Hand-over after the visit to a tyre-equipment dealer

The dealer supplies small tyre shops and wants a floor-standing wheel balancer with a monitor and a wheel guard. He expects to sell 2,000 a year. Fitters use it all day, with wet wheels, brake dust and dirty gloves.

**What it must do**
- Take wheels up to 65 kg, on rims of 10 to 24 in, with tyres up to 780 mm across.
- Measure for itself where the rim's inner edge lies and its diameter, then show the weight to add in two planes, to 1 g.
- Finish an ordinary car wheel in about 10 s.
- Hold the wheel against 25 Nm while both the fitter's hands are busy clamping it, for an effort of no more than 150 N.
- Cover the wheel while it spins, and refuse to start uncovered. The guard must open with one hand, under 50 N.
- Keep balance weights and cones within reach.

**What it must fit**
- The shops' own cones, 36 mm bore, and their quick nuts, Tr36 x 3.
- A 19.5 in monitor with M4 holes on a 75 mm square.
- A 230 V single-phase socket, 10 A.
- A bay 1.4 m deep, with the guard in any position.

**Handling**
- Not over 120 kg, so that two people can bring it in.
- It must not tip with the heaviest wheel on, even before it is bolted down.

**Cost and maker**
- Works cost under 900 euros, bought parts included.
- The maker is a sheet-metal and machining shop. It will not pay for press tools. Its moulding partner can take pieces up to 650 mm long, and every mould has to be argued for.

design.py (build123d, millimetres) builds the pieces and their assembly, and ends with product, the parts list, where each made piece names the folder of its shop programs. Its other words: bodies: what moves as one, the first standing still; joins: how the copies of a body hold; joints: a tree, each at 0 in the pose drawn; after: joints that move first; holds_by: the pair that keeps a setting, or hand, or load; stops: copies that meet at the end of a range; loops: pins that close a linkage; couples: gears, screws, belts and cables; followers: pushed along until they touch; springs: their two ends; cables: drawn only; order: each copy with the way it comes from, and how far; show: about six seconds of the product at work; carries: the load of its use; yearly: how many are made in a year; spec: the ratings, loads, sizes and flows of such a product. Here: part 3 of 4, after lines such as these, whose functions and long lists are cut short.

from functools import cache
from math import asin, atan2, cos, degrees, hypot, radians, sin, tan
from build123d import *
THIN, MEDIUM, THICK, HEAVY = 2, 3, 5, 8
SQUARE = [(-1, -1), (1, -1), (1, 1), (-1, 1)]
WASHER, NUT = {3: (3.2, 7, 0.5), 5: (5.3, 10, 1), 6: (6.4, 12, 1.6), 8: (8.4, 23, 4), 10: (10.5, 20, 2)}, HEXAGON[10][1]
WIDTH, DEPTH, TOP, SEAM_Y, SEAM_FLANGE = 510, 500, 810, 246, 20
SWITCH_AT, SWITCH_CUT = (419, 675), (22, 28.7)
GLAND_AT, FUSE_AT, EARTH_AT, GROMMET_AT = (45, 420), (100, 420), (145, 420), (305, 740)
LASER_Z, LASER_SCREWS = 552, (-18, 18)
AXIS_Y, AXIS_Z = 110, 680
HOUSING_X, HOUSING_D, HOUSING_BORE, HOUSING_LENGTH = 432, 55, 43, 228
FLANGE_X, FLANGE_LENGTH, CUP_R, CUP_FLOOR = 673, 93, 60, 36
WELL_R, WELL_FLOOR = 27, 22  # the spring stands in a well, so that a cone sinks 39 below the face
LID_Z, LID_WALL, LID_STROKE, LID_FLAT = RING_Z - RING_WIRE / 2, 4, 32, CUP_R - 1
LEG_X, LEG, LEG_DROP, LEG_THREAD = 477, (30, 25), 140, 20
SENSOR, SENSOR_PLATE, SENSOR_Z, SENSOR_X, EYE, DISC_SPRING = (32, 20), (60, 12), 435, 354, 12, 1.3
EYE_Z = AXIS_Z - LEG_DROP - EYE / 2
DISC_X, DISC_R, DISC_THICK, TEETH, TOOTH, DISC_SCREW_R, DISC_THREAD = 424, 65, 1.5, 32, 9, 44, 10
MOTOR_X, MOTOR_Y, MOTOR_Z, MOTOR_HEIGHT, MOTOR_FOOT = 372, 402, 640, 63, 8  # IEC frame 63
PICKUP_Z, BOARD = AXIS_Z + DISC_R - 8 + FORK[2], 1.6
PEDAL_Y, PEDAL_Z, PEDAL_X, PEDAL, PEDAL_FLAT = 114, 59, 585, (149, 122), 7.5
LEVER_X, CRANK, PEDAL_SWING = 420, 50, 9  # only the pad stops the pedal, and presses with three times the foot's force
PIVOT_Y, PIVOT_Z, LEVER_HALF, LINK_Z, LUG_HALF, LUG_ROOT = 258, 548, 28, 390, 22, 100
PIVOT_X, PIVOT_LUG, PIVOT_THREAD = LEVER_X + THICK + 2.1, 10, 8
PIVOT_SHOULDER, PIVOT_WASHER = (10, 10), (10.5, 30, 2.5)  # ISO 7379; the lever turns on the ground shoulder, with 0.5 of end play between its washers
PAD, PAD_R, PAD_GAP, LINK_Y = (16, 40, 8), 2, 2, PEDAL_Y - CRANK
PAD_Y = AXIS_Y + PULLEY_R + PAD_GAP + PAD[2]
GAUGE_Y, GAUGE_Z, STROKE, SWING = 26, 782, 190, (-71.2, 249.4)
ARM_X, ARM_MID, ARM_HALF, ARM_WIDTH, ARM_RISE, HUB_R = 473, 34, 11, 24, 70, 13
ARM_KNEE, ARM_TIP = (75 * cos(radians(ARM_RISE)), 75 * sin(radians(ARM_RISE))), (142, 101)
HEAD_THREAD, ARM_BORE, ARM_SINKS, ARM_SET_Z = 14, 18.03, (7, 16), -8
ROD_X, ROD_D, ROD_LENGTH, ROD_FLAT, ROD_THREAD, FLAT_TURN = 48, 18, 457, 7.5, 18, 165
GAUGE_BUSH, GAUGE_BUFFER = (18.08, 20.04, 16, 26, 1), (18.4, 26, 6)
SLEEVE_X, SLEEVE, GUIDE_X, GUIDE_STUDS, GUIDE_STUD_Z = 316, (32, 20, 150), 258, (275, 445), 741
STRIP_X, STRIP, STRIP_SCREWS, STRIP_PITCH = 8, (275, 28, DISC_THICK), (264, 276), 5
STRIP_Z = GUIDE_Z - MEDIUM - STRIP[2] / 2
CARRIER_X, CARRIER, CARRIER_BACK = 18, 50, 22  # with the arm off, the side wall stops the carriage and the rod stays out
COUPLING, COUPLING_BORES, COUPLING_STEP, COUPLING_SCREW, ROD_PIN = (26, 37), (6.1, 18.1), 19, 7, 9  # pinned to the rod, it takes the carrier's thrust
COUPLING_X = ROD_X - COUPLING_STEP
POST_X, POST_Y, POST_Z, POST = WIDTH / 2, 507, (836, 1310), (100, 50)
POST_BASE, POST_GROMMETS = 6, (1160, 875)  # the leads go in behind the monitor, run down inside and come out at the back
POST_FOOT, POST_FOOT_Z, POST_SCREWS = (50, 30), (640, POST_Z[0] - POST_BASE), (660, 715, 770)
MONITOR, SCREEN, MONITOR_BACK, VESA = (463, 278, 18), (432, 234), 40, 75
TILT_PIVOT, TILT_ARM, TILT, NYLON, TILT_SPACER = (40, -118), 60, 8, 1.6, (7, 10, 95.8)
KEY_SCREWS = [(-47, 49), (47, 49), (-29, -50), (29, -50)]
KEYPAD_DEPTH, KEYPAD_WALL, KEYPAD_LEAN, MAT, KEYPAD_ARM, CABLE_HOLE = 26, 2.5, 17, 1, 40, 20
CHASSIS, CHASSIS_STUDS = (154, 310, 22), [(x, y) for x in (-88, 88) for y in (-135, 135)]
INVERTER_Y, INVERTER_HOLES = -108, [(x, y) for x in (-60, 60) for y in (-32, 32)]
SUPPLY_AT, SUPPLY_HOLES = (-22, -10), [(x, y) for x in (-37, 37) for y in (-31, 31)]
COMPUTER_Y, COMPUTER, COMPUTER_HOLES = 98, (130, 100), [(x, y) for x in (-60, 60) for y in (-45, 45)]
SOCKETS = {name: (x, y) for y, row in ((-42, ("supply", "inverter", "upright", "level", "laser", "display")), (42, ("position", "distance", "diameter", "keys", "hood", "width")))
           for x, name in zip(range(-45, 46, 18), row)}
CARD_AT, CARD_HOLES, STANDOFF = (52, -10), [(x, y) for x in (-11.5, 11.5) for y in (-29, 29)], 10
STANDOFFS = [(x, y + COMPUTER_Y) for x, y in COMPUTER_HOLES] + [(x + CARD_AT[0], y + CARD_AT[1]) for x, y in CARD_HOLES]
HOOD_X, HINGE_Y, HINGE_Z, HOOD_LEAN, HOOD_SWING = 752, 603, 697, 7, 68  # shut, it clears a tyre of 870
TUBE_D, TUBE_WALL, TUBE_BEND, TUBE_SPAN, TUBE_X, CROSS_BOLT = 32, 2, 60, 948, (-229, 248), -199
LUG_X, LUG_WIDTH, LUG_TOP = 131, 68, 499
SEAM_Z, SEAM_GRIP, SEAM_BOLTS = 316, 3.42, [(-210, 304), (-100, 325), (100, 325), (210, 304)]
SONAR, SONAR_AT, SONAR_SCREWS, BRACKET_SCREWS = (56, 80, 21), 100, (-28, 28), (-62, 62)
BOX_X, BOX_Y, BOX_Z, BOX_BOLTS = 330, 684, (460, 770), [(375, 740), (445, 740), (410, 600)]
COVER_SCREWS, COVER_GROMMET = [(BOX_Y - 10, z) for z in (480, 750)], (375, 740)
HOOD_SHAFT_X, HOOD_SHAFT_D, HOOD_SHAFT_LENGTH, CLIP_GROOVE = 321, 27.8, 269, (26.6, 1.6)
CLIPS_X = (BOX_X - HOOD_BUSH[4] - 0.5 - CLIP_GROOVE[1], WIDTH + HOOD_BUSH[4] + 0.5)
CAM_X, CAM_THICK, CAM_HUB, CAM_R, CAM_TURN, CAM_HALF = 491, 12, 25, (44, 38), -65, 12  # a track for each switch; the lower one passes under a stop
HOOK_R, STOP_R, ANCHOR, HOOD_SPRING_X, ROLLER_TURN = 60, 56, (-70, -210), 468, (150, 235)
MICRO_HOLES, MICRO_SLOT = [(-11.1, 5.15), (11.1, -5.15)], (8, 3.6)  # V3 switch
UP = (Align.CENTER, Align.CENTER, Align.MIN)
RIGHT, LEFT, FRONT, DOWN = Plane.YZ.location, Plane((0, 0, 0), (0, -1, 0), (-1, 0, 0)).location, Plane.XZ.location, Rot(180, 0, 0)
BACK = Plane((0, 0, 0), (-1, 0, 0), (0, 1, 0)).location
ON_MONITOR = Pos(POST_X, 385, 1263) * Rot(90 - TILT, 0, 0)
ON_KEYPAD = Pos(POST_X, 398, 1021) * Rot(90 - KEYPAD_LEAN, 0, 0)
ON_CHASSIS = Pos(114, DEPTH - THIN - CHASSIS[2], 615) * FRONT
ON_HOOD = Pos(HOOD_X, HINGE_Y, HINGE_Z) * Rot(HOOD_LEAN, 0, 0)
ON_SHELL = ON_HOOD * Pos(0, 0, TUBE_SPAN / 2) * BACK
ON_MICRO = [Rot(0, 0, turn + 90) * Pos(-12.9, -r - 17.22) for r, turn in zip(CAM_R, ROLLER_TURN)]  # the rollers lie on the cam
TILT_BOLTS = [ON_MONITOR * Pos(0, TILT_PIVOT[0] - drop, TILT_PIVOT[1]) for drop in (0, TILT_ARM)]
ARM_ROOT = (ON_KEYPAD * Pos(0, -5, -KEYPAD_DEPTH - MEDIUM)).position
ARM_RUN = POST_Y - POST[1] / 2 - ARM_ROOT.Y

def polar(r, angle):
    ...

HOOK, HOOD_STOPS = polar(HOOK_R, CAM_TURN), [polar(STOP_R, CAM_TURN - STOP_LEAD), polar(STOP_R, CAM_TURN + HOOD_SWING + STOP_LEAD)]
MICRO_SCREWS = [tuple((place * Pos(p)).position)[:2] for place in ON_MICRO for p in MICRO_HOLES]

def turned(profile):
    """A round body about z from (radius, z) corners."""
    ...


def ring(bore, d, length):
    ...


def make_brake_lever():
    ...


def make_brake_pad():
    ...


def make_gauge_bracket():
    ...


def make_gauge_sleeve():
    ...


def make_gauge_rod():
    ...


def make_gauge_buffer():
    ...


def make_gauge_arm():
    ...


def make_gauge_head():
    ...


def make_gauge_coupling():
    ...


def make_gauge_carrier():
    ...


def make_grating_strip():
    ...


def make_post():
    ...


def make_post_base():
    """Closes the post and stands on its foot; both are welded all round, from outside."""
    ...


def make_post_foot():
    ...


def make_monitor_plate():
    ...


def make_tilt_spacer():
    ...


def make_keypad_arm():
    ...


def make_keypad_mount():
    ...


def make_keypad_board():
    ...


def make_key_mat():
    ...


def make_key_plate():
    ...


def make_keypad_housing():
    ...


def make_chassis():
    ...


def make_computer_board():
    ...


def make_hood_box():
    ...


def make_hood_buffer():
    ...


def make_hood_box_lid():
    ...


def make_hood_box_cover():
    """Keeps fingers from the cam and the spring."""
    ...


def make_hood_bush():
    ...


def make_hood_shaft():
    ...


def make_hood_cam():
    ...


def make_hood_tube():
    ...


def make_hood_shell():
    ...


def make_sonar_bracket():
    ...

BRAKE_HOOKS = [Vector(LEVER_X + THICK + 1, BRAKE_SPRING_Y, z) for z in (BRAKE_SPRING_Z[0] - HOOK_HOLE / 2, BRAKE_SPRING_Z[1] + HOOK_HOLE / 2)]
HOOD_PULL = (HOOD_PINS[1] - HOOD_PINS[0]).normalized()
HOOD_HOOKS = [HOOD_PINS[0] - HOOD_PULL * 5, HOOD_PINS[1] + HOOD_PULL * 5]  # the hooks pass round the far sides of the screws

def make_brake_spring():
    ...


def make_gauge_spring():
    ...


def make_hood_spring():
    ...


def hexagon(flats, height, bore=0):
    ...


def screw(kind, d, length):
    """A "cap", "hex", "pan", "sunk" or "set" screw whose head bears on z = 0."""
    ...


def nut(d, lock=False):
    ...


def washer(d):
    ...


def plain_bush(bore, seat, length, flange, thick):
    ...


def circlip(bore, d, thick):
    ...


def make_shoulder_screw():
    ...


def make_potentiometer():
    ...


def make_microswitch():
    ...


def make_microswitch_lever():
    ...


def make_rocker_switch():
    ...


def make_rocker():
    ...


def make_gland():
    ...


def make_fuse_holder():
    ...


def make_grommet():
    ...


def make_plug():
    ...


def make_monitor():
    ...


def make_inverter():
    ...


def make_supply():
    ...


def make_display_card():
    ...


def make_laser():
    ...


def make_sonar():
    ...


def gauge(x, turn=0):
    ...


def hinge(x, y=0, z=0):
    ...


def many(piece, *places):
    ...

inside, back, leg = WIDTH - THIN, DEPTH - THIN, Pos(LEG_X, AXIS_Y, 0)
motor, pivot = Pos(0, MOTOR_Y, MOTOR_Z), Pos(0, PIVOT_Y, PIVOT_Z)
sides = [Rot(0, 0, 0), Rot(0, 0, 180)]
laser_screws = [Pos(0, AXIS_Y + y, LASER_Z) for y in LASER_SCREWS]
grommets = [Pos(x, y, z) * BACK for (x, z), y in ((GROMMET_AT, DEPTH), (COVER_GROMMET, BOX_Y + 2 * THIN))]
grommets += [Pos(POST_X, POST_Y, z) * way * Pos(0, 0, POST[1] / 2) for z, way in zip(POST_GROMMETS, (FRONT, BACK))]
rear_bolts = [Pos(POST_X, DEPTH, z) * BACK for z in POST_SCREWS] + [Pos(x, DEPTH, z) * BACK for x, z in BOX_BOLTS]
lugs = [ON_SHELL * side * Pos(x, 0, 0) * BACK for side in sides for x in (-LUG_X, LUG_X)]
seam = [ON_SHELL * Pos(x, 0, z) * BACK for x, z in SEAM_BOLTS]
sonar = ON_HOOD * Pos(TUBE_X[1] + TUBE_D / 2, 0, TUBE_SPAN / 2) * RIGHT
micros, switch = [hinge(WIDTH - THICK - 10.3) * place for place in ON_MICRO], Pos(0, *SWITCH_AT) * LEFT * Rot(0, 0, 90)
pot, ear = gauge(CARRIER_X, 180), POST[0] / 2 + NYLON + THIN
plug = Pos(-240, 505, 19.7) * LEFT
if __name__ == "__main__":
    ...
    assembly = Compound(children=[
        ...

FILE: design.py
        pivot * Pos(LEVER_X) * RIGHT * make_brake_lever(),  # Brake lever-1
        Pos(LEVER_X - THICK - 1 - PAD[0] / 2, PAD_Y, AXIS_Z) * FRONT * make_brake_pad(),  # Brake pad-1
        pivot * Pos(PIVOT_X) * LEFT * washer(10),  # Pivot washer-1

        pivot * Pos(PIVOT_X - PIVOT_SHOULDER[1]) * RIGHT * ring(*PIVOT_WASHER),  # Lever washer-1
        pivot * Pos(PIVOT_X) * LEFT * make_shoulder_screw(),  # Pivot screw-1
        Pos(BRAKE_HOOKS[0]) * make_brake_spring(),  # Brake spring-1

        make_gauge_bracket(),  # Gauge bracket-1
        gauge(SLEEVE_X) * make_gauge_sleeve(),  # Gauge sleeve-1

        *many(plain_bush(*GAUGE_BUSH), gauge(SLEEVE_X) * DOWN, gauge(SLEEVE_X + SLEEVE[2])),  # Gauge bush
        Pos(STRIP_X, GAUGE_Y, STRIP_Z - STRIP[2] / 2) * make_grating_strip(),  # Grating strip-1
        *many(screw("pan", 3, 6), *[Pos(x, GAUGE_Y, STRIP_Z - STRIP[2] / 2) * DOWN for x in STRIP_SCREWS]),  # Strip screw
        gauge(ROD_X, FLAT_TURN) * make_gauge_rod(),  # Gauge rod-1
        gauge(CARRIER_X + CARRIER) * make_gauge_spring(),  # Gauge spring-1
        Pos(CARRIER_X, GAUGE_Y, GAUGE_Z) * make_gauge_carrier(),  # Gauge carrier-1
        gauge(COUPLING_X, FLAT_TURN) * make_gauge_coupling(),  # Gauge coupling-1
        gauge(COUPLING_X + COUPLING_SCREW, FLAT_TURN) * Pos(13) * RIGHT * screw("set", 4, 10),  # Coupling screw-1
        gauge(ROD_X + ROD_PIN, FLAT_TURN) * Pos(-12) * RIGHT * ring(2.4, 4, 24),  # Rod pin-1
        pot * make_potentiometer(),  # Potentiometer-1
        pot * Pos(0, 0, -1.4) * ring(0, 6, 26.4),  # Potentiometer shaft-1
        pot * Pos(0, 0, THIN) * hexagon(11, 2.5, 8),  # Potentiometer nut-1
        gauge(ARM_X - GAUGE_BUFFER[2]) * make_gauge_buffer(),  # Gauge buffer-1
        gauge(ARM_X + ARM_MID) * make_gauge_arm(),  # Gauge arm-1
        gauge(ARM_X + ARM_MID + ARM_HALF - ARM_SINKS[0]) * screw("cap", 6, 20),  # Arm screw-1
        gauge(ARM_X + ARM_MID + ARM_SET_Z, FLAT_TURN) * Pos(ROD_FLAT + 5) * RIGHT * screw("set", 4, 5),  # Arm set screw-1
        gauge(ARM_X + ARM_MID + ARM_HALF) * Pos(ARM_TIP) * make_gauge_head(),  # Gauge head-1
        gauge(ARM_X + ARM_MID - ARM_HALF + ARM_SINKS[1]) * Pos(ARM_TIP) * DOWN * screw("pan", 5, 16),  # Head screw-1
        Pos(WIDTH, AXIS_Y, LASER_Z) * RIGHT * make_laser(),  # Laser-1
        *many(screw("pan", 4, 10), *[p * Pos(WIDTH + 3) * RIGHT for p in laser_screws]),  # Laser screw

        Pos(POST_X, POST_Y, POST_Z[0]) * make_post(),  # Post-1
        Pos(POST_X, POST_Y, POST_FOOT_Z[1]) * make_post_base(),  # Post base-1
        Pos(POST_X, DEPTH, POST_FOOT_Z[0]) * make_post_foot(),  # Post foot-1
        *many(washer(10), *[p * Pos(0, 0, MEDIUM if k < 3 else THICK) for k, p in enumerate(rear_bolts)]),  # Rear washer
        *many(screw("cap", 10, 25), *[p * Pos(0, 0, MEDIUM + 2) for p in rear_bolts[:3]]),  # Post screw
        ON_MONITOR * make_monitor_plate(),  # Monitor plate-1
        ON_MONITOR * make_monitor(),  # Monitor-1
        ON_MONITOR * Pos(0, 5, -3) * Box(*SCREEN, 1.5, align=UP),  # Screen-1
        *many(screw("pan", 4, 10), *[ON_MONITOR * Pos(a * VESA / 2, b * VESA / 2, -MONITOR_BACK - THIN) * DOWN for a in (-1, 1) for b in (-1, 1)]),  # Monitor screw
        *many(washer(6), *[p * side * Pos(POST[0] / 2) * RIGHT for p in TILT_BOLTS for side in sides]),  # Friction washer
        *many(make_tilt_spacer(), *[p * Pos(-TILT_SPACER[2] / 2) * RIGHT for p in TILT_BOLTS]),  # Tilt spacer
        *many(screw("hex", 6, 120), *[p * Pos(-ear) * LEFT for p in TILT_BOLTS]),  # Tilt bolt
        *many(nut(6, True), *[p * Pos(ear) * RIGHT for p in TILT_BOLTS]),  # Tilt nut
        Pos(ARM_ROOT + Vector(0, ARM_RUN, -ARM_RUN)) * Rot(45, 0, 0) * make_keypad_arm(),  # Keypad arm-1
        ON_KEYPAD * Pos(0, 0, -KEYPAD_DEPTH - MEDIUM) * make_keypad_mount(),  # Keypad mount-1
        ON_KEYPAD * make_keypad_housing(),  # Keypad housing-1
        ON_KEYPAD * Pos(0, 0, -MEDIUM - MAT - BOARD) * make_keypad_board(),  # Keypad board-1
        ON_KEYPAD * Pos(0, 0, -MEDIUM - MAT) * make_key_mat(),  # Key mat-1
        ON_KEYPAD * Pos(0, 0, -MEDIUM) * make_key_plate(),  # Key plate-1
        *many(screw("sunk", 3, 30), *[ON_KEYPAD * Pos(p) for p in KEY_SCREWS]),  # Keypad screw

        ON_CHASSIS * make_chassis(),  # Chassis-1
        ON_CHASSIS * Pos(0, INVERTER_Y) * make_inverter(),  # Inverter-1
        *many(screw("pan", 4, 10), *[ON_CHASSIS * Pos(x, y + INVERTER_Y, 4) for x, y in INVERTER_HOLES]),  # Inverter screw
        ON_CHASSIS * Pos(SUPPLY_AT) * make_supply(),  # Power supply-1
        *many(screw("pan", 3, 4), *[ON_CHASSIS * Pos(SUPPLY_AT) * Pos(x, y, -THIN) * DOWN for x, y in SUPPLY_HOLES]),  # Supply screw
        *many(ring(3, 4.2, STANDOFF), *[ON_CHASSIS * Pos(x, y, -THIN) for x, y in STANDOFFS]),  # Standoff
        ON_CHASSIS * Pos(0, COMPUTER_Y, STANDOFF - THIN) * make_computer_board(),  # Computer board-1
        ON_CHASSIS * Pos(*CARD_AT, STANDOFF - THIN) * make_display_card(),  # Display card-1
        *many(screw("pan", 3, 6), *[ON_CHASSIS * Pos(x, y, STANDOFF - THIN + BOARD) for x, y in STANDOFFS]),  # Board screw
        switch * make_rocker_switch(),  # Mains switch-1
        switch * Pos(0, 0, 1.1) * Rot(0, -8, 0) * make_rocker(),  # Rocker-1
        Pos(GLAND_AT[0], DEPTH, GLAND_AT[1]) * BACK * make_gland(),  # Gland-1
        Pos(GLAND_AT[0], back, GLAND_AT[1]) * FRONT * hexagon(22, 5, 16),  # Gland nut-1
        Pos(FUSE_AT[0], DEPTH, FUSE_AT[1]) * BACK * make_fuse_holder(),  # Fuse holder-1
        Pos(FUSE_AT[0], back, FUSE_AT[1]) * FRONT * hexagon(15, 3, 12),  # Fuse nut-1
        *many(make_grommet(), *grommets),  # Grommet
        plug * make_plug(),  # Plug-1

        make_hood_box(),  # Hood box-1
        *many(make_hood_box_lid(), Pos(BOX_X, DEPTH, BOX_Z[1]), Pos(BOX_X, DEPTH, BOX_Z[0] - THIN)),  # Hood box lid
        make_hood_box_cover(),  # Hood box cover-1
        *many(screw("pan", 5, 8), *[Pos(x, *p) * way for x, way in ((BOX_X - THIN, LEFT), (WIDTH + THIN, RIGHT)) for p in COVER_SCREWS]),  # Cover screw
        *many(screw("hex", 10, 25), *[p * Pos(0, 0, THICK + 2) for p in rear_bolts[3:]]),  # Box bolt
        *many(make_hood_bush(), hinge(BOX_X) * DOWN, hinge(WIDTH)),  # Hood bush
        hinge(HOOD_SHAFT_X) * Rot(0, 0, HOOD_LEAN) * make_hood_shaft(),  # Hood shaft-1
        *many(circlip(CLIP_GROOVE[0], 33, 1.5), *[hinge(x + 0.05) for x in CLIPS_X]),  # Shaft circlip
        hinge(CAM_X) * make_hood_cam(),  # Hood cam-1
        hinge(CAM_X + CAM_THICK / 2) * Rot(0, 0, HOOD_LEAN) * Pos(-20) * RIGHT * ring(3.6, 6, 40),  # Cam pin-1
        *many(screw("cap", 10, 16), *[hinge(WIDTH - THICK, *p) * DOWN for p in HOOD_STOPS]),  # Hood stop
        *many(nut(10), *[hinge(WIDTH, *p) for p in HOOD_STOPS]),  # Stop nut
        *many(make_hood_buffer(), *[hinge(WIDTH - THICK, *p) * DOWN for p in HOOD_STOPS]),  # Hood buffer
        hinge(CAM_X + CAM_THICK - 45, *HOOK) * DOWN * screw("cap", 10, 45),  # Spring screw-1
        hinge(CAM_X, *HOOK) * DOWN * nut(10),  # Spring nut-1
        hinge(HOOD_SPRING_X - 8, *ANCHOR) * DOWN * screw("cap", 10, 60),  # Anchor screw-1
        *many(nut(10), hinge(WIDTH - THICK - NUT, *ANCHOR), hinge(WIDTH, *ANCHOR)),  # Anchor nut
        Plane(HOOD_HOOKS[0], z_dir=HOOD_PULL).location * make_hood_spring(),  # Hood spring-1
        *many(make_microswitch(), *micros),  # Microswitch
        *many(make_microswitch_lever(), *[m * Pos(-11.5, 8.2, 5.15) * Rot(0, 0, 6.9) for m in micros]),  # Microswitch lever
        *many(screw("cap", 3, 25), *[m * Pos(p) * DOWN for m in micros for p in MICRO_HOLES]),  # Microswitch screw
        *many(washer(3), *[hinge(WIDTH, *p) for p in MICRO_SCREWS]),  # Microswitch washer
        *many(nut(3, True), *[hinge(WIDTH + WASHER[3][2], *p) for p in MICRO_SCREWS]),  # Microswitch nut
        ON_HOOD * make_hood_tube(),  # Hood tube-1
        ON_HOOD * Pos(TUBE_X[0], 0, TUBE_SPAN) * LEFT * turned([(0, 2), (0, 0), (12, 0), (12, -12), (14.04, -12), (14.04, 0), (16, 0), (16, 2, 1)]),  # Tube plug-1
        ON_HOOD * Pos(CROSS_BOLT, 0, -TUBE_D / 2) * DOWN * screw("cap", 8, 45),  # Cross bolt-1
        ON_HOOD * Pos(CROSS_BOLT, 0, TUBE_D / 2) * nut(8, True),  # Cross nut-1
        *many(make_hood_shell(), *[ON_SHELL * side for side in sides]),  # Hood shell
        *many(washer(6), *[p * side * Pos(0, 0, SEAM_GRIP) for side in (Pos(), DOWN) for p in seam]),  # Seam washer
        *many(screw("cap", 6, 20), *[p * Pos(0, 0, SEAM_GRIP + WASHER[6][2]) for p in seam]),  # Seam screw
        *many(nut(6, True), *[p * DOWN * Pos(0, 0, SEAM_GRIP + WASHER[6][2]) for p in seam]),  # Seam nut
        *many(washer(6), *[p * Pos(0, 0, LUG_TOP + 0.25) for p in lugs]),  # Lug washer
        *many(screw("pan", 6, 55), *[p * Pos(0, 0, LUG_TOP + 0.25 + WASHER[6][2]) for p in lugs]),  # Lug screw
        *many(nut(6, True), *[p * Pos(0, 0, (TUBE_SPAN - TUBE_D) / 2) * DOWN for p in lugs]),  # Lug nut
        sonar * make_sonar_bracket(),  # Sonar bracket-1
        sonar * Pos(SONAR_AT) * make_sonar(),  # Width sensor-1
        *many(screw("pan", 4, 10), *[sonar * Pos(SONAR_AT, y, MEDIUM) for y in SONAR_SCREWS]),  # Sonar screw
        *many(screw("pan", 4.2, 13), *[sonar * Pos(0, y, MEDIUM) for y in BRACKET_SCREWS]),  # Tube screw
    ])


def made(material, finish, *names):
    return {name: {"folder": name.lower().replace(" ", "_"), "material": material, "finish": finish} for name in names}


def bought(what, *names, **more):
    return {name: {"bought": what, **more} for name in names}


def thread(d, pitch, start, end, male=False):
    return {"male": male, "d": d, "pitch": pitch, "from": list(start), "to": list(end)}


def each(name, count, first=1):
    return [f"{name}-{k}" for k in range(first, first + count)]


def one(*names):
    return [f"{name}-1" for name in names]


def put(copies, way=None, travel=0, **more):
    """A step of assembly; way is the side that the copies come from."""
    return {"put": [copies] if isinstance(copies, str) else copies, **({"from": list(way), "travel": travel} if way else {}), **more}


def pairs(firsts, seconds, how):
    return [[a, b, how] for k, a in enumerate(firsts) for b in [seconds if isinstance(seconds, str) else seconds[k]]]


def ways(frame):
    """A frame's z and y, and their opposites."""
    z, y = Plane(frame).z_dir, Plane(frame).y_dir
    return tuple(z), tuple(-z), tuple(y), tuple(-y)


def cable(d, *stations, finish="black rubber"):
    return {"d": d, "finish": finish, "through": [[body, list(at), list(way)] for body, at, way in (s if len(s) == 3 else ("frame", *s) for s in stations)]}


def on(frame, *point):
    return tuple((frame * Pos(*point)).position)


def through_wall(x, z):
    """A cable's way through the grommet in the back wall."""
    return [((GROMMET_AT[0] + x, y, GROMMET_AT[1] + z), NY) for y in (DEPTH + 4, DEPTH - 10)]


def down_post(x, top):
    """A cable's way down the post, out of its back and on to the cabinet."""
    return [((POST_X + x, POST_Y, top), NZ), ((POST_X + x, POST_Y, 905), NZ), ((POST_X + x, POST_Y + POST[1] / 2, POST_GROMMETS[1]), (0, 1, -0.3)), ((POST_X + 35 + x, 555, 800), NZ)]


def socket(name):
    """A cable's end on the computer board."""
    return on(ON_CHASSIS * Pos(0, COMPUTER_Y), *SOCKETS[name], STANDOFF), PY


PX, NX, PY, NY, PZ, NZ = (1, 0, 0), (-1, 0, 0), (0, 1, 0), (0, -1, 0), (0, 0, 1), (0, 0, -1)
KEY_OUT, SCREEN_IN = ways(ON_KEYPAD)[0], ways(ON_MONITOR)[1]
SHELL_OUT, SHELL_IN, HOOD_UP, HOOD_DOWN = ways(ON_SHELL)
FLAT_OUT, PIN_OUT = (0, *polar(1, FLAT_TURN)), (0, *polar(1, HOOD_LEAN))
STEEL, BODY, BLACK, ZINC, GREY = "mild steel S235", "#d9dce0 paint", "#6a7078 paint", "zinc steel", "#9aa0a8 plastic"
MOTOR, POT = "three-phase foot motor, frame 63 B3, 0.25 kW, 1350 rpm, 230 V in delta", "rotary potentiometer 24 mm without end stops, 2k linear over 340 degrees, round shaft 25, M8"
MICRO, LCD = "V3 microswitch with roller lever, 5 A", "LCD monitor 19.5 in, 12 V 18 W, VESA 75"
CARRIAGE = one("Gauge carrier", "Potentiometer", "Potentiometer nut") + each("Clinch nut M3", 2) + ["Pickup board-2", "Light fork-2", "Pickup screw-3", "Pickup screw-4"]
GAUGE_ROD = one("Gauge rod", "Gauge coupling", "Coupling screw", "Rod pin", "Potentiometer shaft")

product = {
    "name": "Wheel balancer",
    "yearly": 2000,
    "pieces": {
        **made(STEEL, BODY, "Floor", "Foot", "Front shell", "Rear shell", "Pedal box", "Side base", "Frame web", "Tab seat", "Sensor plate", "Pivot lug", "Motor shelf",
               "Rear brace", "Tray ledge", "Pedal lug", "Side plate", "Hatch", "Hood box", "Hood box lid", "Hood box cover"),
        **made(STEEL, BLACK, "Housing", "Tab", "Leg", "Post", "Post base", "Post foot", "Keypad arm", "Keypad mount", "Monitor plate", "Hood tube", "Sonar bracket"),
        **made(STEEL, ZINC, "Pickup bracket", "Pedal", "Pedal shaft", "Crank", "Pedal collar", "Brake lever", "Gauge bracket", "Gauge sleeve", "Gauge carrier", "Chassis",
               "Hood shaft", "Hood cam", "Nut strip", "Tilt spacer"),
        **made(STEEL, "steel", "Bearing spacer"),
        **made("stainless steel 304", "stainless steel", "Toothed disc", "Grating strip"),
        **made("alloy steel 42CrMo4", "steel", "Shaft", "Arbor"),
        **made("steel C45", "blackened steel", "Motor pulley"),
        **made("cast iron", "blackened steel", "Flange"),
        **made("aluminium A380", "aluminium", "Pulley", "Gauge arm"),
        **made("aluminium 6061-T6", "aluminium", "Gauge rod", "Gauge head", "Gauge coupling"),
        **made("ABS", GREY, "Tray", "Peg", "Keypad housing", "Key plate"),
        **made("PP", GREY, "Hood shell"),
        **made("acetal (POM)", "black plastic", "Lid", "Hood bush"),
        **made("silicone", "light grey plastic", "Key mat"),
        **made("rubber NBR", "black rubber", "Brake pad", "Gauge buffer", "Hood buffer"),
        **made("spring steel", "steel", "Flange spring", "Brake spring", "Gauge spring", "Hood spring"),
        **made("FR4", "green", "Computer board", "Keypad board", "Pickup board"),
        **bought("ISO4762 M3x25", "Microswitch screw"), **bought("ISO7089 M3", "Microswitch washer"), **bought("ISO10511 M3", "Microswitch nut"),

        **bought("ISO4762 M6x16", "Peg screw"), **bought("ISO4762 M6x20", "Arm screw", "Seam screw"),
        **bought("ISO4762 M8x45", "Cross bolt"), **bought("ISO4762 M10x16", "Hood stop"), **bought("ISO4762 M10x25", "Post screw"),
        **bought("ISO4762 M10x45", "Spring screw"), **bought("ISO4762 M10x60", "Anchor screw"), **bought("ISO4762 M10x160", "Draw screw"),
        **bought("ISO4017 M6x25", "Motor bolt"), **bought("ISO4017 M6x40", "Tension screw"), **bought("ISO4017 M6x120", "Tilt bolt"),
        **bought("ISO4017 M8x20", "End screw"), **bought("ISO4017 M10x20", "Tab bolt"), **bought("ISO4017 M10x25", "Box bolt"),
        **bought("ISO7045 M3x4", "Supply screw"), **bought("ISO7045 M3x6", "Pickup screw", "Board screw", "Strip screw"),
        **bought("ISO7045 M4x10", "Inverter screw", "Disc screw", "Bracket screw", "Laser screw", "Monitor screw", "Sonar screw"),
        **bought("ISO7045 M5x8", "Cover screw"), **bought("ISO7045 M5x10", "Side screw", "Hatch screw"), **bought("ISO7045 M5x12", "Tray screw"), **bought("ISO7045 M5x16", "Head screw"),
        **bought("ISO7380 M6x55", "Lug screw"), **bought("TAPPING 4.2x13", "Tube screw"),

        **bought("ISO10642 M3x30", "Keypad screw"), **bought("ISO10642 M6x16", "Pedal screw"),
        **bought("ISO4026 M4x5", "Arm set screw"), **bought("ISO4026 M4x10", "Coupling screw"),
        **bought("ISO4026 M5x6", "Pulley screw"), **bought("ISO4026 M6x6", "Collar screw"),
        **bought("ROD M6x300", "Link rod"), **bought("ROD M10x160", "Sensor stud"),
        **bought("ISO4032 M5", "Stud nut"), **bought("ISO4032 M6", "Tension nut", "Link nut"),
        **bought("ISO4032 M10", "Spring nut", "Eye nut", "Seat nut", "Anchor nut", "Stop nut"),
        **bought("ISO7040 M6", "Tilt nut", "Peg nut", "Seam nut", "Lug nut"), **bought("ISO7040 M8", "Cross nut"), **bought("ISO7040 M10", "Preload nut"),
        **bought("ISO7089 M5", "Stud washer"), **bought("ISO7089 M6", "Motor washer", "Peg washer", "Seam washer", "Lug washer", "Clevis washer"), **bought("NYLON M6", "Friction washer"),
        **bought("ISO7089 M10", "Tab washer", "Preload washer", "Pivot washer", "Rear washer"),
        **bought("CLINCH M3", "Clinch nut M3"), **bought("CLINCH M4", "Clinch nut M4"), **bought("CLINCH M5", "Clinch nut M5"), **bought("STANDOFF M3x10", "Standoff"),
        **bought("BEARING 6005", "Inner ring", "Outer ring"), **bought("GLAND M16", "Gland"),
        **bought("thick washer DIN 6340 M8", "End washer", material="steel", finish=ZINC),
        **bought("weld stud M5 x 12, ISO 13918 PT, steel 4.8", "Weld stud", material=STEEL, finish="steel", threads=[thread(5, 0.8, (0, 0, 1), (0, 0, 12), True)]),
        **bought("weld nut DIN 929 M10", "Weld nut", material=STEEL, finish="steel", threads=[thread(10, 1.5, (0, 0, 0), (0, 0, 8))]),
        **bought("bore circlip DIN 472 47 x 1.75", "Bore circlip", material="spring steel", finish="blackened steel", flexible=True),
        **bought("shaft circlip DIN 471 28 x 1.5", "Shaft circlip", material="spring steel", finish="blackened steel", flexible=True),
        **bought("wire snap ring DIN 7993 B 120", "Snap ring", material="spring steel", finish="steel", flexible=True),
        **bought("parallel key DIN6885 A 6 x 6 x 25", "Key", material="steel C45", finish="steel"),
        **bought("slotted spring pin ISO 8752 6 x 40", "Cam pin", material="spring steel", finish="blackened steel"),
        **bought("slotted spring pin ISO 8752 4 x 24", "Rod pin", material="spring steel", finish="blackened steel"),
        **bought("disc spring DIN 2093 A, 20 x 10.2 x 1.1, 1520 N", "Disc spring", material="spring steel", finish="blackened steel"),
        **bought("eye bolt DIN 444 M10 x 160", "Eye bolt", material="steel", finish=ZINC, threads=[thread(10, 1.5, (-160, 0, 0), (-60, 0, 0), True)]),
        **bought("clevis DIN 71752 G6 x 12", "Clevis", material="steel", finish=ZINC, threads=[thread(6, 1, (0, 0, 12), (0, 0, 24))]),
        **bought("clevis pin ISO2341 B 6 x 18, 1.6 mm cross hole, zinc-plated", "Clevis pin", material="free-cutting steel", finish=ZINC),
        **bought("opened split pin ISO1234 1.6 x 12, in 6 mm pin, zinc-plated steel", "Split pin", material="mild steel", finish=ZINC, flexible=True),
        **bought("shoulder screw 10 x 10, M8, ISO 7379, 12.9", "Pivot screw", material="alloy steel 12.9", finish="blackened steel", threads=[thread(PIVOT_THREAD, 1.25, (0, 0, -2.8), (0, 0, -13), True)]),
        **bought("large washer ISO7093 M10, 30 x 2.5, zinc steel", "Lever washer", material="mild steel", finish=ZINC),
        **bought("flanged plain bush 18 x 20 x 17, flange 26, plastic", "Gauge bush", material="PA6", finish="dark grey plastic"),
        **bought("flanged plain bush 20 x 23 x 16.5, flange 30, plastic", "Pedal bush", material="PA6", finish="dark grey plastic"),
        **bought("tube plug for 32 x 2 round tube", "Tube plug", material="LDPE", finish="black plastic"),
        **bought("ribbed belt 5 PJ 965", "Belt", material="rubber", finish="black rubber"),
        **bought("piezoceramic ring force sensor 32 x 20 for M10, 400 pC/N", "Force sensor", material="steel", finish="steel", grams=80),
        **bought("two-channel slotted light fork 5 V", "Light fork", material="PC", finish="black plastic", grams=2),
        **bought(MOTOR, "Motor", material="aluminium", finish="grey paint", grams=4700),
        **bought(MOTOR, "Motor shaft", material="steel C45", finish="steel"),
        **bought(POT, "Potentiometer", material="steel", finish=ZINC, grams=20, threads=[thread(8, 0.75, (0, 0, 1), (0, 0, 8), True)]),
        **bought(POT, "Potentiometer shaft", material="aluminium", finish="aluminium"),
        **bought("panel nut M8 x 0.75", "Potentiometer nut", material="brass", finish="nickel", threads=[thread(8, 0.75, (0, 0, 0), (0, 0, 2.5))]),
        **bought(MICRO, "Microswitch", material="PBT", finish="black plastic", grams=6),
        **bought(MICRO, "Microswitch lever", material="stainless steel 304", finish="stainless steel"),
        **bought("snap-in mains rocker switch, two poles, 16 A 250 V", "Mains switch", "Rocker", material="PA6", finish="black plastic"),
        **bought("locknut M16 x 1.5 for a cable gland", "Gland nut", material="PA6", finish="light grey plastic", threads=[thread(16, 1.5, (0, 0, 0), (0, 0, 5))]),
        **bought("panel fuse holder 5 x 20 with fuse T4 A 250 V", "Fuse holder", material="PBT", finish="black plastic", threads=[thread(12, 1, (0, 0, 0), (0, 0, -10), True)]),
        **bought("panel nut M12 x 1", "Fuse nut", material="PA6", finish="black plastic", threads=[thread(12, 1, (0, 0, 0), (0, 0, 3))]),
        **bought("rubber grommet for a 35 mm hole, 35 x 28, 2 mm panel", "Grommet", material="rubber", finish="black rubber", flexible=True),
        **bought("ring terminal M5 for the earth wire", "Earth terminal", material="copper", finish="tin"),
        **bought("angled mains plug CEE 7/7, 10 A, 2 m cord 3 x 1 mm2", "Plug", material="PVC", finish="black plastic", grams=190),
        **bought(LCD, "Monitor", material="ABS", finish="dark grey plastic", grams=2200,
                 threads=[thread(4, 0.7, (a * VESA / 2, b * VESA / 2, -MONITOR_BACK), (a * VESA / 2, b * VESA / 2, 10 - MONITOR_BACK)) for a in (-1, 1) for b in (-1, 1)]),
        **bought(LCD, "Screen", material="LCD module", finish="#b9cbdc plastic"),
        **bought("frequency inverter 230 V 0.4 kW with brake resistor and stop input", "Inverter", material="aluminium", finish="aluminium", grams=700),
        **bought("enclosed power supply 12 V 50 W, 4.2 A, 99 x 82 x 30", "Power supply", material="aluminium", finish="aluminium", grams=230,
                 threads=[thread(3, 0.5, (x, y, 0), (x, y, 3)) for x, y in SUPPLY_HOLES]),
        **bought("display card 12 V, serial in, HDMI out, 65 x 30", "Display card", material="FR4", finish="green plastic", grams=12),
        **bought("line laser 12 V 1 mW in a wall housing", "Laser", material="ABS", finish="black plastic", grams=30),
        **bought("ultrasonic distance sensor 5 V in a housing", "Width sensor", material="ABS", finish="black plastic", grams=70,
                 threads=[thread(4, 0.7, (0, y, 0), (0, y, -10)) for y in SONAR_SCREWS]),
    },
    "bodies": {
        "frame": [],
        "spindle": one("Shaft", "Bearing spacer", "Flange", "Snap ring", "Arbor", "Draw screw", "Key", "Pulley", "Toothed disc", "End washer", "End screw", "Flange spring") + each("Inner ring", 2) + each("Disc screw", 3),
        "lid": one("Lid"),
        "rotor": one("Motor shaft", "Motor pulley", "Pulley screw"),
        "pedal": one("Pedal shaft", "Crank", "Pedal collar", "Collar screw", "Pedal") + each("Pedal screw", 2),
        "link": one("Link rod") + [copy for name in ("Clevis", "Link nut", "Clevis pin", "Clevis washer", "Split pin") for copy in each(name, 2)],
        "lever": one("Brake lever", "Brake pad"),
        "carriage": CARRIAGE + one("Gauge spring"),
        "gauge": GAUGE_ROD + one("Gauge arm", "Gauge buffer", "Arm screw", "Arm set screw", "Gauge head", "Head screw"),
        "monitor": one("Monitor", "Screen", "Monitor plate") + each("Monitor screw", 4),
        "hood": one("Hood shaft", "Hood cam", "Cam pin", "Spring screw", "Spring nut", "Hood tube", "Tube plug", "Cross bolt", "Cross nut", "Sonar bracket", "Width sensor")
        + [copy for name, count in (("Shaft circlip", 2), ("Hood shell", 2), ("Seam washer", 8), ("Seam screw", 4), ("Seam nut", 4), ("Lug washer", 4), ("Lug screw", 4), ("Lug nut", 4), ("Sonar screw", 2), ("Tube screw", 2))
           for copy in each(name, count)],
        "feeler": one("Microswitch lever"),
        "feeler2": ["Microswitch lever-2"],
        "rocker": one("Rocker"),
    },
    "joins": [  # MIG welds; the studs are capacitor-discharge welded and the weld nuts projection welded
        *pairs(each("Foot", 4) + one("Front shell", "Rear shell", "Pedal box", "Pedal lug", "Side base"), "Floor-1", "weld"),
        *pairs(one("Rear shell", "Side base", "Tray ledge") + each("Frame web", 2), "Front shell-1", "weld"), *pairs(each("Weld stud", 7), 2 * one("Front shell") + 5 * one("Rear shell"), "weld"),
        *pairs(one("Motor shelf", "Side base", "Rear brace"), "Rear shell-1", "weld"), *pairs(one("Motor shelf") + each("Weld nut", 6), "Rear brace-1", "weld"),
        *pairs(each("Sensor plate", 2) + ["Tab seat-2"], "Frame web-1", "weld"), *pairs(each("Sensor plate", 2) + one("Tab seat", "Pivot lug"), "Frame web-2", "weld"),
        *pairs(each("Tab", 2) + one("Leg"), "Housing-1", "weld"), *pairs(each("Hood box lid", 2), "Hood box-1", "weld"),
        *pairs(one("Crank", "Gauge sleeve", "Post foot", "Post base", "Keypad arm", "Keypad mount"), one("Pedal shaft", "Gauge bracket", "Post base", "Post", "Post", "Keypad arm"), "weld"),
        *pairs(each("Clinch nut M5", 2) + each("Clinch nut M4", 2), "Front shell-1", "press"), *pairs(each("Clinch nut M5", 6, 3), "Rear shell-1", "press"),
        ["Outer ring-2", "Housing-1", "press"], *pairs(each("Inner ring", 2) + one("Flange"), "Shaft-1", "press"),
        *pairs(each("Gauge bush", 2), "Gauge sleeve-1", "press"), *pairs(each("Standoff", 8) + each("Clinch nut M4", 4, 3), "Chassis-1", "press"),
        *pairs(each("Clinch nut M3", 2), "Gauge carrier-1", "press"), *pairs(each("Pedal bush", 2), one("Pedal lug", "Pedal box"), "press"), *pairs(one("Gauge rod", "Gauge coupling"), "Rod pin-1", "press"),
        ["Gauge buffer-1", "Gauge arm-1", "glue"], *pairs(each("Hood buffer", 2), each("Hood stop", 2), "glue"),
        ["Cam pin-1", "Hood shaft-1", "press"], ["Cam pin-1", "Hood cam-1", "press"], ["Tube plug-1", "Hood tube-1", "press"],
        ["Mains switch-1", "Rear shell-1", "snap"], ["Brake pad-1", "Brake lever-1", "glue"], *pairs(each("Light fork", 2), each("Pickup board", 2), "solder"),
    ],
    "joints": [
        {"name": "motor", "type": "hinge", "on": "frame", "moves": "rotor", "at": [MOTOR_X, MOTOR_Y, MOTOR_Z], "axis": PX},
        {"name": "spindle", "type": "hinge", "on": "frame", "moves": "spindle", "at": [HOUSING_X, AXIS_Y, AXIS_Z], "axis": PX},
        {"name": "lid", "type": "slide", "on": "spindle", "moves": "lid", "at": [FLANGE_X + LID_Z, AXIS_Y, AXIS_Z], "axis": NX, "range": [0, LID_STROKE]},
        {"name": "pedal", "type": "hinge", "on": "frame", "moves": "pedal", "at": [PEDAL_X, PEDAL_Y, PEDAL_Z], "axis": PX, "range": [0, PEDAL_SWING]},
        {"name": "link", "type": "hinge", "on": "pedal", "moves": "link", "at": [LEVER_X, LINK_Y, PEDAL_Z], "axis": PX},
        {"name": "brake", "type": "hinge", "on": "frame", "moves": "lever", "at": [LEVER_X, PIVOT_Y, PIVOT_Z], "axis": PX},
        {"name": "distance", "type": "slide", "on": "frame", "moves": "carriage", "at": [SLEEVE_X, GAUGE_Y, GAUGE_Z], "axis": PX, "range": [0, STROKE]},
        {"name": "diameter", "type": "hinge", "on": "carriage", "moves": "gauge", "at": [CARRIER_X, GAUGE_Y, GAUGE_Z], "axis": PX, "range": SWING, "after": {"distance": 100}, "holds_by": "hand"},  # pushed home, the arm leans on the tray
        {"name": "tilt", "type": "hinge", "on": "frame", "moves": "monitor", "at": on(TILT_BOLTS[0], 0, 0), "axis": PX, "range": [-TILT, TILT], "holds_by": ["Friction washer-3", "Monitor plate-1"]},
        {"name": "hood", "type": "hinge", "on": "frame", "moves": "hood", "at": [WIDTH, HINGE_Y, HINGE_Z], "axis": PX, "range": [0, HOOD_SWING]},
        *[{"name": name, "type": "hinge", "on": "frame", "moves": feeler, "at": on(Pos(WIDTH - 2 * THICK, HINGE_Y, HINGE_Z) * RIGHT * place, -11.5, 8.2), "axis": NX, "range": [0, 6.8]}
          for name, feeler, place in zip(("interlock", "interlock2"), ("feeler", "feeler2"), ON_MICRO)],
        {"name": "mains", "type": "hinge", "on": "frame", "moves": "rocker", "at": [-1.1, *SWITCH_AT], "axis": PY, "range": [0, 16]},
    ],
    "stops": [
        {"joint": "lid", "at": 0, "between": one("Lid", "Snap ring")}, {"joint": "lid", "at": LID_STROKE, "between": one("Lid", "Flange")},
        {"joint": "pedal", "at": 0, "between": one("Crank", "Floor")}, {"joint": "pedal", "at": PEDAL_SWING, "between": one("Brake pad", "Pulley")},
        {"joint": "distance", "at": 0, "between": ["Gauge buffer-1", "Gauge bush-2"]}, {"joint": "distance", "at": STROKE, "between": one("Gauge carrier", "Gauge bracket")},
        *[{"joint": "diameter", "at": end, "between": one("Gauge arm", "Housing")} for end in SWING],
        *[{"joint": "tilt", "at": end, "between": ["Monitor plate-1", "Tilt bolt-2"]} for end in (-TILT, TILT)],
        {"joint": "hood", "at": 0, "between": ["Hood cam-1", "Hood buffer-1"]}, {"joint": "hood", "at": HOOD_SWING, "between": ["Hood cam-1", "Hood buffer-2"]},
    ],
    "loops": [{"between": ["link", "lever"], "at": [LEVER_X, LINK_Y, LINK_Z], "axis": PX}],
    "couples": [{"follows": "spindle", "drive": "motor", "between": one("Pulley", "Motor pulley"), "belt": "Belt-1"}],
    "followers": [{"joint": "interlock", "between": one("Microswitch lever", "Hood cam"), "toward": -1},
                  {"joint": "interlock2", "between": ["Microswitch lever-2", "Hood cam-1"], "toward": -1}],
    "springs": [
        {"copy": "Flange spring-1", "from": ["spindle", [FLANGE_X + WELL_FLOOR, AXIS_Y, AXIS_Z]], "to": ["lid", [FLANGE_X + LID_Z - LID_WALL, AXIS_Y, AXIS_Z]]},
        {"copy": "Brake spring-1", "from": ["lever", BRAKE_HOOKS[0]], "to": ["frame", BRAKE_HOOKS[1]]},
        {"copy": "Gauge spring-1", "from": ["carriage", [CARRIER_X + CARRIER, GAUGE_Y, GAUGE_Z]], "to": ["frame", [SLEEVE_X - GAUGE_BUSH[4], GAUGE_Y, GAUGE_Z]]},
        {"copy": "Hood spring-1", "from": ["frame", HOOD_HOOKS[0]], "to": ["hood", HOOD_HOOKS[1]]},
    ],
    "cables": [
        cable(7.2, ((-278, 447, 19.7), NY), ((-272, 335, 20), (0.3, 0, 1)), ((-252, 400, 120), (-0.1, 0.5, 1)), ((-262, 470, 240), (0, 0.3, 1)), ((-290, 510, 315), PZ),
              ((-255, 520, 390), (1, 0, 0.8)), ((-140, 520, 437), (1, 0, 0.6)), ((-45, 520, 502), PX), ((10, 560, 435), (0.6, 0.3, -1)),
              ((GLAND_AT[0], DEPTH + 25, GLAND_AT[1]), NY), ((GLAND_AT[0], DEPTH - 12, GLAND_AT[1]), NY)),  # mains cord
        cable(2.5, ((GLAND_AT[0], DEPTH - 8, GLAND_AT[1]), NY), ((FUSE_AT[0], DEPTH - 30, FUSE_AT[1]), PY), finish="brown plastic"),  # live
        cable(2.5, ((FUSE_AT[0], DEPTH - 28, FUSE_AT[1] + 5), PZ), ((25, 420, 480), PZ), ((24, SWITCH_AT[0] - 5.5, SWITCH_AT[1]), PZ), finish="brown plastic"),
        cable(2.5, ((GLAND_AT[0], DEPTH - 8, GLAND_AT[1]), NY), ((18, 440, 480), PZ), ((24, SWITCH_AT[0] + 5.5, SWITCH_AT[1]), PZ), finish="blue plastic"),  # neutral
        cable(2.5, ((GLAND_AT[0], DEPTH - 8, GLAND_AT[1]), NY), ((100, 460, 395), PX), ((EARTH_AT[0], DEPTH - 3.5, EARTH_AT[1] - 5), PZ), finish="green plastic"),  # earth
        *[cable(2.5, (on(ON_CHASSIS, *CHASSIS_STUDS[2], THIN - CHASSIS[2]), NY), (on(ON_CHASSIS, 80, -55, 60), NX), end, finish="green plastic")
          for end in ((on(ON_CHASSIS, 15, INVERTER_Y + 40, 70), NZ), (on(ON_CHASSIS, 19, -20, 17), PY))],  # earth of inverter and supply
        cable(6, ((26, SWITCH_AT[0], SWITCH_AT[1] + 10), PX), (on(ON_CHASSIS, -30, INVERTER_Y + 40, 70), NZ)),  # switched mains
        cable(6, ((26, SWITCH_AT[0], SWITCH_AT[1] + 10), PX), (on(ON_CHASSIS, 19, -30, 17), PY)),
        cable(7, (on(ON_CHASSIS, 30, INVERTER_Y + 40, 70), PZ), ((165, 400, 720), PZ), ((MOTOR_X - 107, MOTOR_Y, MOTOR_Z + 85), PX)),  # motor: three phases and earth
        cable(4, (on(ON_CHASSIS, 19, 15, 17), NY), socket("supply")),  # 12 V
        cable(4, (on(ON_CHASSIS, 0, INVERTER_Y + 40, 60), PZ), socket("inverter")),  # run and brake
        cable(3, (on(ON_CHASSIS, CARD_AT[0], CARD_AT[1] + 18, 14), NY), socket("display")),  # display data
        cable(3, ((LEG_X - 16, AXIS_Y, SENSOR_Z + 22), NX), ((380, 120, 425), (-1, 0.3, -0.4)), ((290, 200, 410), (-1, 1, 0)), ((200, 380, 640), PZ), socket("upright")),  # force sensors
        cable(3, ((SENSOR_X + 22, AXIS_Y, EYE_Z + 16), PZ), ((345, 115, 585), (-1, 0.2, 0.2)), ((200, 300, 660), (-1, 1, 0.3)), socket("level")),
        cable(3, ((DISC_X + 15, AXIS_Y, PICKUP_Z + BOARD), PZ), ((400, 230, 798), (-1, 1, 0)), socket("position")),  # position pickup
        cable(3, ("carriage", (CARRIER_X + 25, GAUGE_Y + CARRIER_BACK + BOARD, STRIP_Z - 15), PY), ((200, 200, 680), PY), socket("distance")),  # distance pickup
        cable(3, ("carriage", (CARRIER_X - 3.5, GAUGE_Y, GAUGE_Z + 21), PY), ((60, 90, 780), PY), ((170, 220, 680), PY), socket("diameter")),  # potentiometer
        cable(3, ((WIDTH, AXIS_Y, LASER_Z), NX), ((498, AXIS_Y, 590), PZ), ((480, 140, 610), NX), ((430, 148, 600), NX), ((426, 175, 596), PY), ((440, 290, 600), PY),
              ((440, 320, 770), PZ), ((300, 400, 785), NX), socket("laser")),  # laser
        cable(3, (on(ON_KEYPAD, 0, 0, -MEDIUM - MAT - BOARD), (0, 1, -0.3)), ((POST_X, POST_Y - 20, 945), (0, 1, -0.5)), *down_post(-8, 920), *through_wall(-8, 0), socket("keys")),  # keys
        cable(6, ("monitor", on(ON_MONITOR, 0, -75, -MONITOR_BACK), SCREEN_IN), ((POST_X, POST_Y - POST[1] / 2, POST_GROMMETS[0]), (0, 1, -0.4)), *down_post(0, 1110), *through_wall(0, 7),
              ((250, 460, 770), NX), (on(ON_CHASSIS, CARD_AT[0] + 8, CARD_AT[1], 14), PY)),  # video
        cable(3, ("monitor", on(ON_MONITOR, 20, -75, -MONITOR_BACK), SCREEN_IN), ((POST_X + 8, POST_Y - POST[1] / 2, POST_GROMMETS[0]), (0, 1, -0.4)), *down_post(8, 1110),
              *through_wall(-4, -7), ((215, 440, 765), NX), (on(ON_CHASSIS, 19, 22, 17), PY)),  # the monitor's 12 V
        cable(3, (on(Pos(WIDTH - 2 * THICK, HINGE_Y, HINGE_Z) * RIGHT * ON_MICRO[0], -9, -15), NX), ((COVER_GROMMET[0], BOX_Y, COVER_GROMMET[1]), PY), ((335, BOX_Y + 25, 745), NX),
              ((309, 600, 740), NY), *through_wall(8, 0), socket("hood")),  # hood switch
        cable(3, (on(Pos(WIDTH - 2 * THICK, HINGE_Y, HINGE_Z) * RIGHT * ON_MICRO[1], -9, -15), NX), ((440, 540, 700), PZ), ((400, 600, 730), PY),
              ((COVER_GROMMET[0] - 5, BOX_Y, COVER_GROMMET[1] - 6), PY), ((330, BOX_Y + 25, 728), NX), ((300, 600, 737), NY), *through_wall(0, 0),
              ((215, 450, 757), NX), ((165, 425, 700), NZ), (on(ON_CHASSIS, 40, INVERTER_Y + 40, 55), NZ)),  # second hood switch, straight to the inverter

        cable(3, ("hood", on(ON_HOOD, TUBE_X[1], SONAR_AT - 28, TUBE_SPAN / 2), SHELL_IN), ("hood", on(ON_HOOD, TUBE_X[1] + 4, 18, 380), HOOD_DOWN), ("hood", on(ON_HOOD, TUBE_X[1], 18, 70), HOOD_DOWN),
              *[("hood", on(ON_HOOD, x, y, -31), NX) for x, y in ((175, 20), (-165, 20), (-228, 105))], ((420, BOX_Y + 35, 690), NX), ((325, BOX_Y + 20, 710), NX), ((305, 600, 730), NY),
              *through_wall(4, -7), socket("width")),  # width sensor
    ],
    "order": [
        put("Floor-1"), put(each("Foot", 4), NZ, 20), put(one("Pedal box", "Pedal lug"), PZ, 80),
        {"group": "sensor frame", "steps": [put("Frame web-1"), put(each("Sensor plate", 2), PY, 20), put("Frame web-2", PY, 20), put(each("Tab seat", 2), PZ, 20), put("Pivot lug-1", PY, 20)]},
        {"group": "front", "steps": [put("Front shell-1"), put(each("Weld stud", 2), PY, 300), put("Tray ledge-1", NY, 20), put("@sensor frame", PZ, 400)]},
        {"group": "brace", "steps": [put("Rear brace-1"), put(each("Weld nut", 6), NY, 30)]},
        {"group": "rear", "steps": [put("Rear shell-1"), put(each("Weld stud", 5, 3), NY, 300), *[put(copy, path=[[0, -30, 0], [0, 0, 260]]) for copy in ("Motor shelf-1", "@brace")]]},
        put("@front", PZ, 100), put("@rear", PY, 300), put("Side base-1", PZ, 80),
        put(each("Clinch nut M5", 2) + each("Clinch nut M4", 2) + ["Clinch nut M5-4"], NX, 6), put("Clinch nut M5-3", PX, 6),
        *[put(f"Clinch nut M5-{k}", path=[[0, -10, 0], [40 * x, 0, 0], [0, 40, 0]]) for k, (x, _) in enumerate(SQUARE, 5)],
        put(each("Peg", 3), NX, 20), put(each("Peg washer", 3), NX, 120), put(each("Peg screw", 3), NX, 120), put(each("Peg nut", 3), PX, 20),
        {"group": "pedal shaft", "steps": [put("Pedal shaft-1"), put("Crank-1", NX, 20)]},

        put("Pedal bush-1", path=[[25, 0, 0], [0, 0, 60], [0, 420, 0]]), put("Pedal bush-2", path=[[-25, 0, 0], [0, 0, 60]]), put("Pedal collar-1", path=[[0, 0, 60], [0, 420, 0]]),
        put("@pedal shaft", path=[[-270, 0, 0], [0, 150, 100], [63, 0, 0], [0, 320, 0]]), put("Collar screw-1", PZ, 15), put("Pedal-1", PZ, 30), put(each("Pedal screw", 2), PZ, 30),
        {"group": "brake lever", "steps": [put("Brake lever-1"), put("Brake pad-1", NY, 20)]},
        put("Pivot washer-1", NX, 20), put("@brake lever", path=[[-230, 0, 0], [0, 150, 0], [0, 0, 450]]), put("Lever washer-1", NX, 20), put("Pivot screw-1", NX, 40),
        {"group": "link", "steps": [put("Link rod-1"), put("Link nut-1", NZ, 30), put("Link nut-2", PZ, 30), put("Clevis-1", NZ, 30), put("Clevis-2", PZ, 30)]},
        put("@link", NY, 40), *[put(f"Clevis {name}-{k}", path=[[x, 0, 0], [0, 0, z], [0, 460, 0]]) for name, x in (("pin", -30), ("washer", 20)) for k, z in ((1, 60), (2, -20))],
        put(each("Split pin", 2), PZ, 20), put("Brake spring-1", PX, 30),
        {"group": "shaft", "steps": [put("Shaft-1"), put("Flange-1", PX, 130)]},
        {"group": "pulley", "steps": [put("Pulley-1"), put("Toothed disc-1", PX, 20), put(each("Disc screw", 3), PX, 20)]},
        {"group": "spindle", "steps": [
            put("Housing-1"), put("Tab-1", PY, 20), put("Tab-2", NY, 20), put("Leg-1", NZ, 30), put(["Outer ring-2", "Inner ring-2"], PX, 30), put("Bore circlip-1", PX, 20),
            put("@shaft", PX, 280), put("Bearing spacer-1", NX, 260), put(one("Outer ring", "Inner ring"), NX, 60), put("Key-1", PZ, 20), put("@pulley", NX, 60), put("End washer-1", NX, 30), put("End screw-1", NX, 40),
            put("Sensor stud-1", NZ, 30), put("Eye bolt-1", NZ, 160), put("Eye nut-1", NZ, 140),
            *[put(f"{name}-{k}", way, 85) for k, way in ((1, NZ), (2, NX)) for name in ("Seat nut", "Force sensor")]]},
        put(each("Tab washer", 2), PZ, 150), put("@spindle", PZ, 450), put(each("Tab washer", 2, 3), PZ, 150), put(each("Tab bolt", 2), PZ, 160),
        *[put(f"{name}-{k + first}", path=path) for k, path in enumerate(([[0, 0, -60], [-15, 180, 0]], [[-50, 0, 0], [0, 0, 300]]))
          for name, first in (("Disc spring", 1), ("Disc spring", 3), ("Preload washer", 1), ("Preload nut", 1))],
        put("Pickup bracket-1", PZ, 150), put(each("Bracket screw", 2), PZ, 150),
        *[{"group": f"pickup {k}", "steps": [put(f"Pickup board-{k}"), put(f"Light fork-{k}", way, 20)]} for k, way in ((1, NZ), (2, NY))],
        put("@pickup 1", PZ, 80), put(each("Pickup screw", 2), PZ, 80), put("Side plate-1", PZ, 140), put(each("Side screw", 2), PX, 20),
        put("Laser-1", PX, 20), put(each("Laser screw", 2), PX, 20),
        {"group": "electronics", "steps": [
            put("Chassis-1"), put(each("Standoff", 8) + each("Clinch nut M4", 4, 3), PY, 30), put("Power supply-1", NY, 20), put(each("Supply screw", 4), PY, 20), put("Inverter-1", NY, 20), put(each("Inverter screw", 4), NY, 110),
            put(one("Computer board", "Display card"), NY, 20), put(each("Board screw", 8), NY, 20)]},
        put("@electronics", path=[[0, -35, 0], [0, 0, 370]]), put(each("Earth terminal", 2), NY, 130), put(each("Stud washer", 5, 3), NY, 130), put(each("Stud nut", 5, 3), NY, 130),
        put(one("Mains switch", "Rocker"), NX, 40), put(one("Gland", "Fuse holder", "Grommet"), PY, 40), put(one("Gland nut", "Fuse nut"), NY, 130), put("Plug-1", PZ, 50),
        {"group": "motor", "steps": [put(one("Motor", "Motor shaft")), put("Motor pulley-1", PX, 40), put("Pulley screw-1", PZ, 20), put("Nut strip-1", NY, 30), put("Nut strip-2", PY, 30)]},
        put("@motor", path=[[0, -3, 0], [0, 0, 250]]), *[put(each(name, 4), path=[[0, 0, -30], [0, -170, 0]]) for name in ("Motor washer", "Motor bolt")],
        put("Belt-1", in_place="wound"),  # an endless belt, laid on with the motor slid forward in its slots
        put(each("Tension nut", 2), NY, 20), put(each("Tension screw", 2), NY, 60),
        {"group": "carrier", "steps": [put("Gauge carrier-1"), put(each("Clinch nut M3", 2), NY, 45)]},
        {"group": "gauge", "steps": [
            put("Gauge bracket-1"), put("Gauge sleeve-1", PZ, 20), put("Gauge bush-1", NX, 60), put("Gauge bush-2", PX, 20), put("Grating strip-1", NZ, 20), put(each("Strip screw", 2), NZ, 20),
            put("@carrier", NX, 100), put("Gauge coupling-1", PZ, 50), put("Gauge spring-1", PZ, 40), put("Gauge rod-1", PX, 430), put("Rod pin-1", FLAT_OUT, 40),
            put("Potentiometer nut-1", PZ, 40), put(one("Potentiometer", "Potentiometer shaft"), NX, 40), put("Coupling screw-1", FLAT_OUT, 30), put("@pickup 2", PY, 30), put(each("Pickup screw", 2, 3), PY, 20)]},
        put("@gauge", path=[[0, 13, 0], [0, 0, 100]]), put(each("Stud washer", 2), PY, 55), put(each("Stud nut", 2), PY, 55),
        {"group": "monitor", "steps": [put(one("Monitor", "Screen")), put("Monitor plate-1", SCREEN_IN, 20), put(each("Monitor screw", 4), SCREEN_IN, 110)]},
        {"group": "post", "steps": [
            put("Post-1"), put("Post base-1", NZ, 20), put("Post foot-1", NZ, 20), put("Keypad arm-1", NY, 20), put("Keypad mount-1", KEY_OUT, 20), put("Grommet-3", NY, 20), put("Grommet-4", PY, 20),
            *[put(copy, KEY_OUT, 40) for copy in one("Keypad housing", "Keypad board", "Key mat", "Key plate")], put(each("Keypad screw", 4), KEY_OUT, 40)]},
        put("@post", PY, 250), put(each("Rear washer", 3), PY, 40), put(each("Post screw", 3), PY, 50),
        put("@monitor", NY, 150), put(each("Friction washer", 4), PY, 50), put("Tilt spacer-2", PZ, 100), put("Tilt spacer-1", PZ, 50),
        put(each("Tilt bolt", 2), NX, 130), put(each("Tilt nut", 2), PX, 30),
        {"group": "hood box", "steps": [put("Hood box-1"), put("Hood box lid-1", PZ, 20), put("Hood box lid-2", NZ, 20), put(each("Microswitch", 2) + each("Microswitch lever", 2), NX, 30),
                                        put(each("Microswitch screw", 4), NX, 30), put(each("Microswitch washer", 4), PX, 20), put(each("Microswitch nut", 4), PX, 20),
                                        put(each("Hood stop", 2), NX, 30), put(each("Stop nut", 2), PX, 20), put(each("Hood buffer", 2), NX, 30),
                                        put("Anchor nut-1", NX, 20), put("Anchor screw-1", NX, 65), put("Anchor nut-2", PX, 20)]},
        put("@hood box", PY, 30), put(each("Rear washer", 3, 4), PY, 200), put(each("Box bolt", 3), PY, 200),
        put("Hood bush-1", NX, 15), put("Hood bush-2", PX, 20),
        {"group": "cam", "steps": [put("Hood cam-1"), put("Spring nut-1", NX, 15), put("Spring screw-1", NX, 30)]},
        put("@cam", path=[[-20, 0, 0], [0, 150, 0]]), put("Hood shaft-1", PX, 220), put("Cam pin-1", PIN_OUT, 120), put("Shaft circlip-1", NX, 15), put("Shaft circlip-2", PX, 90),
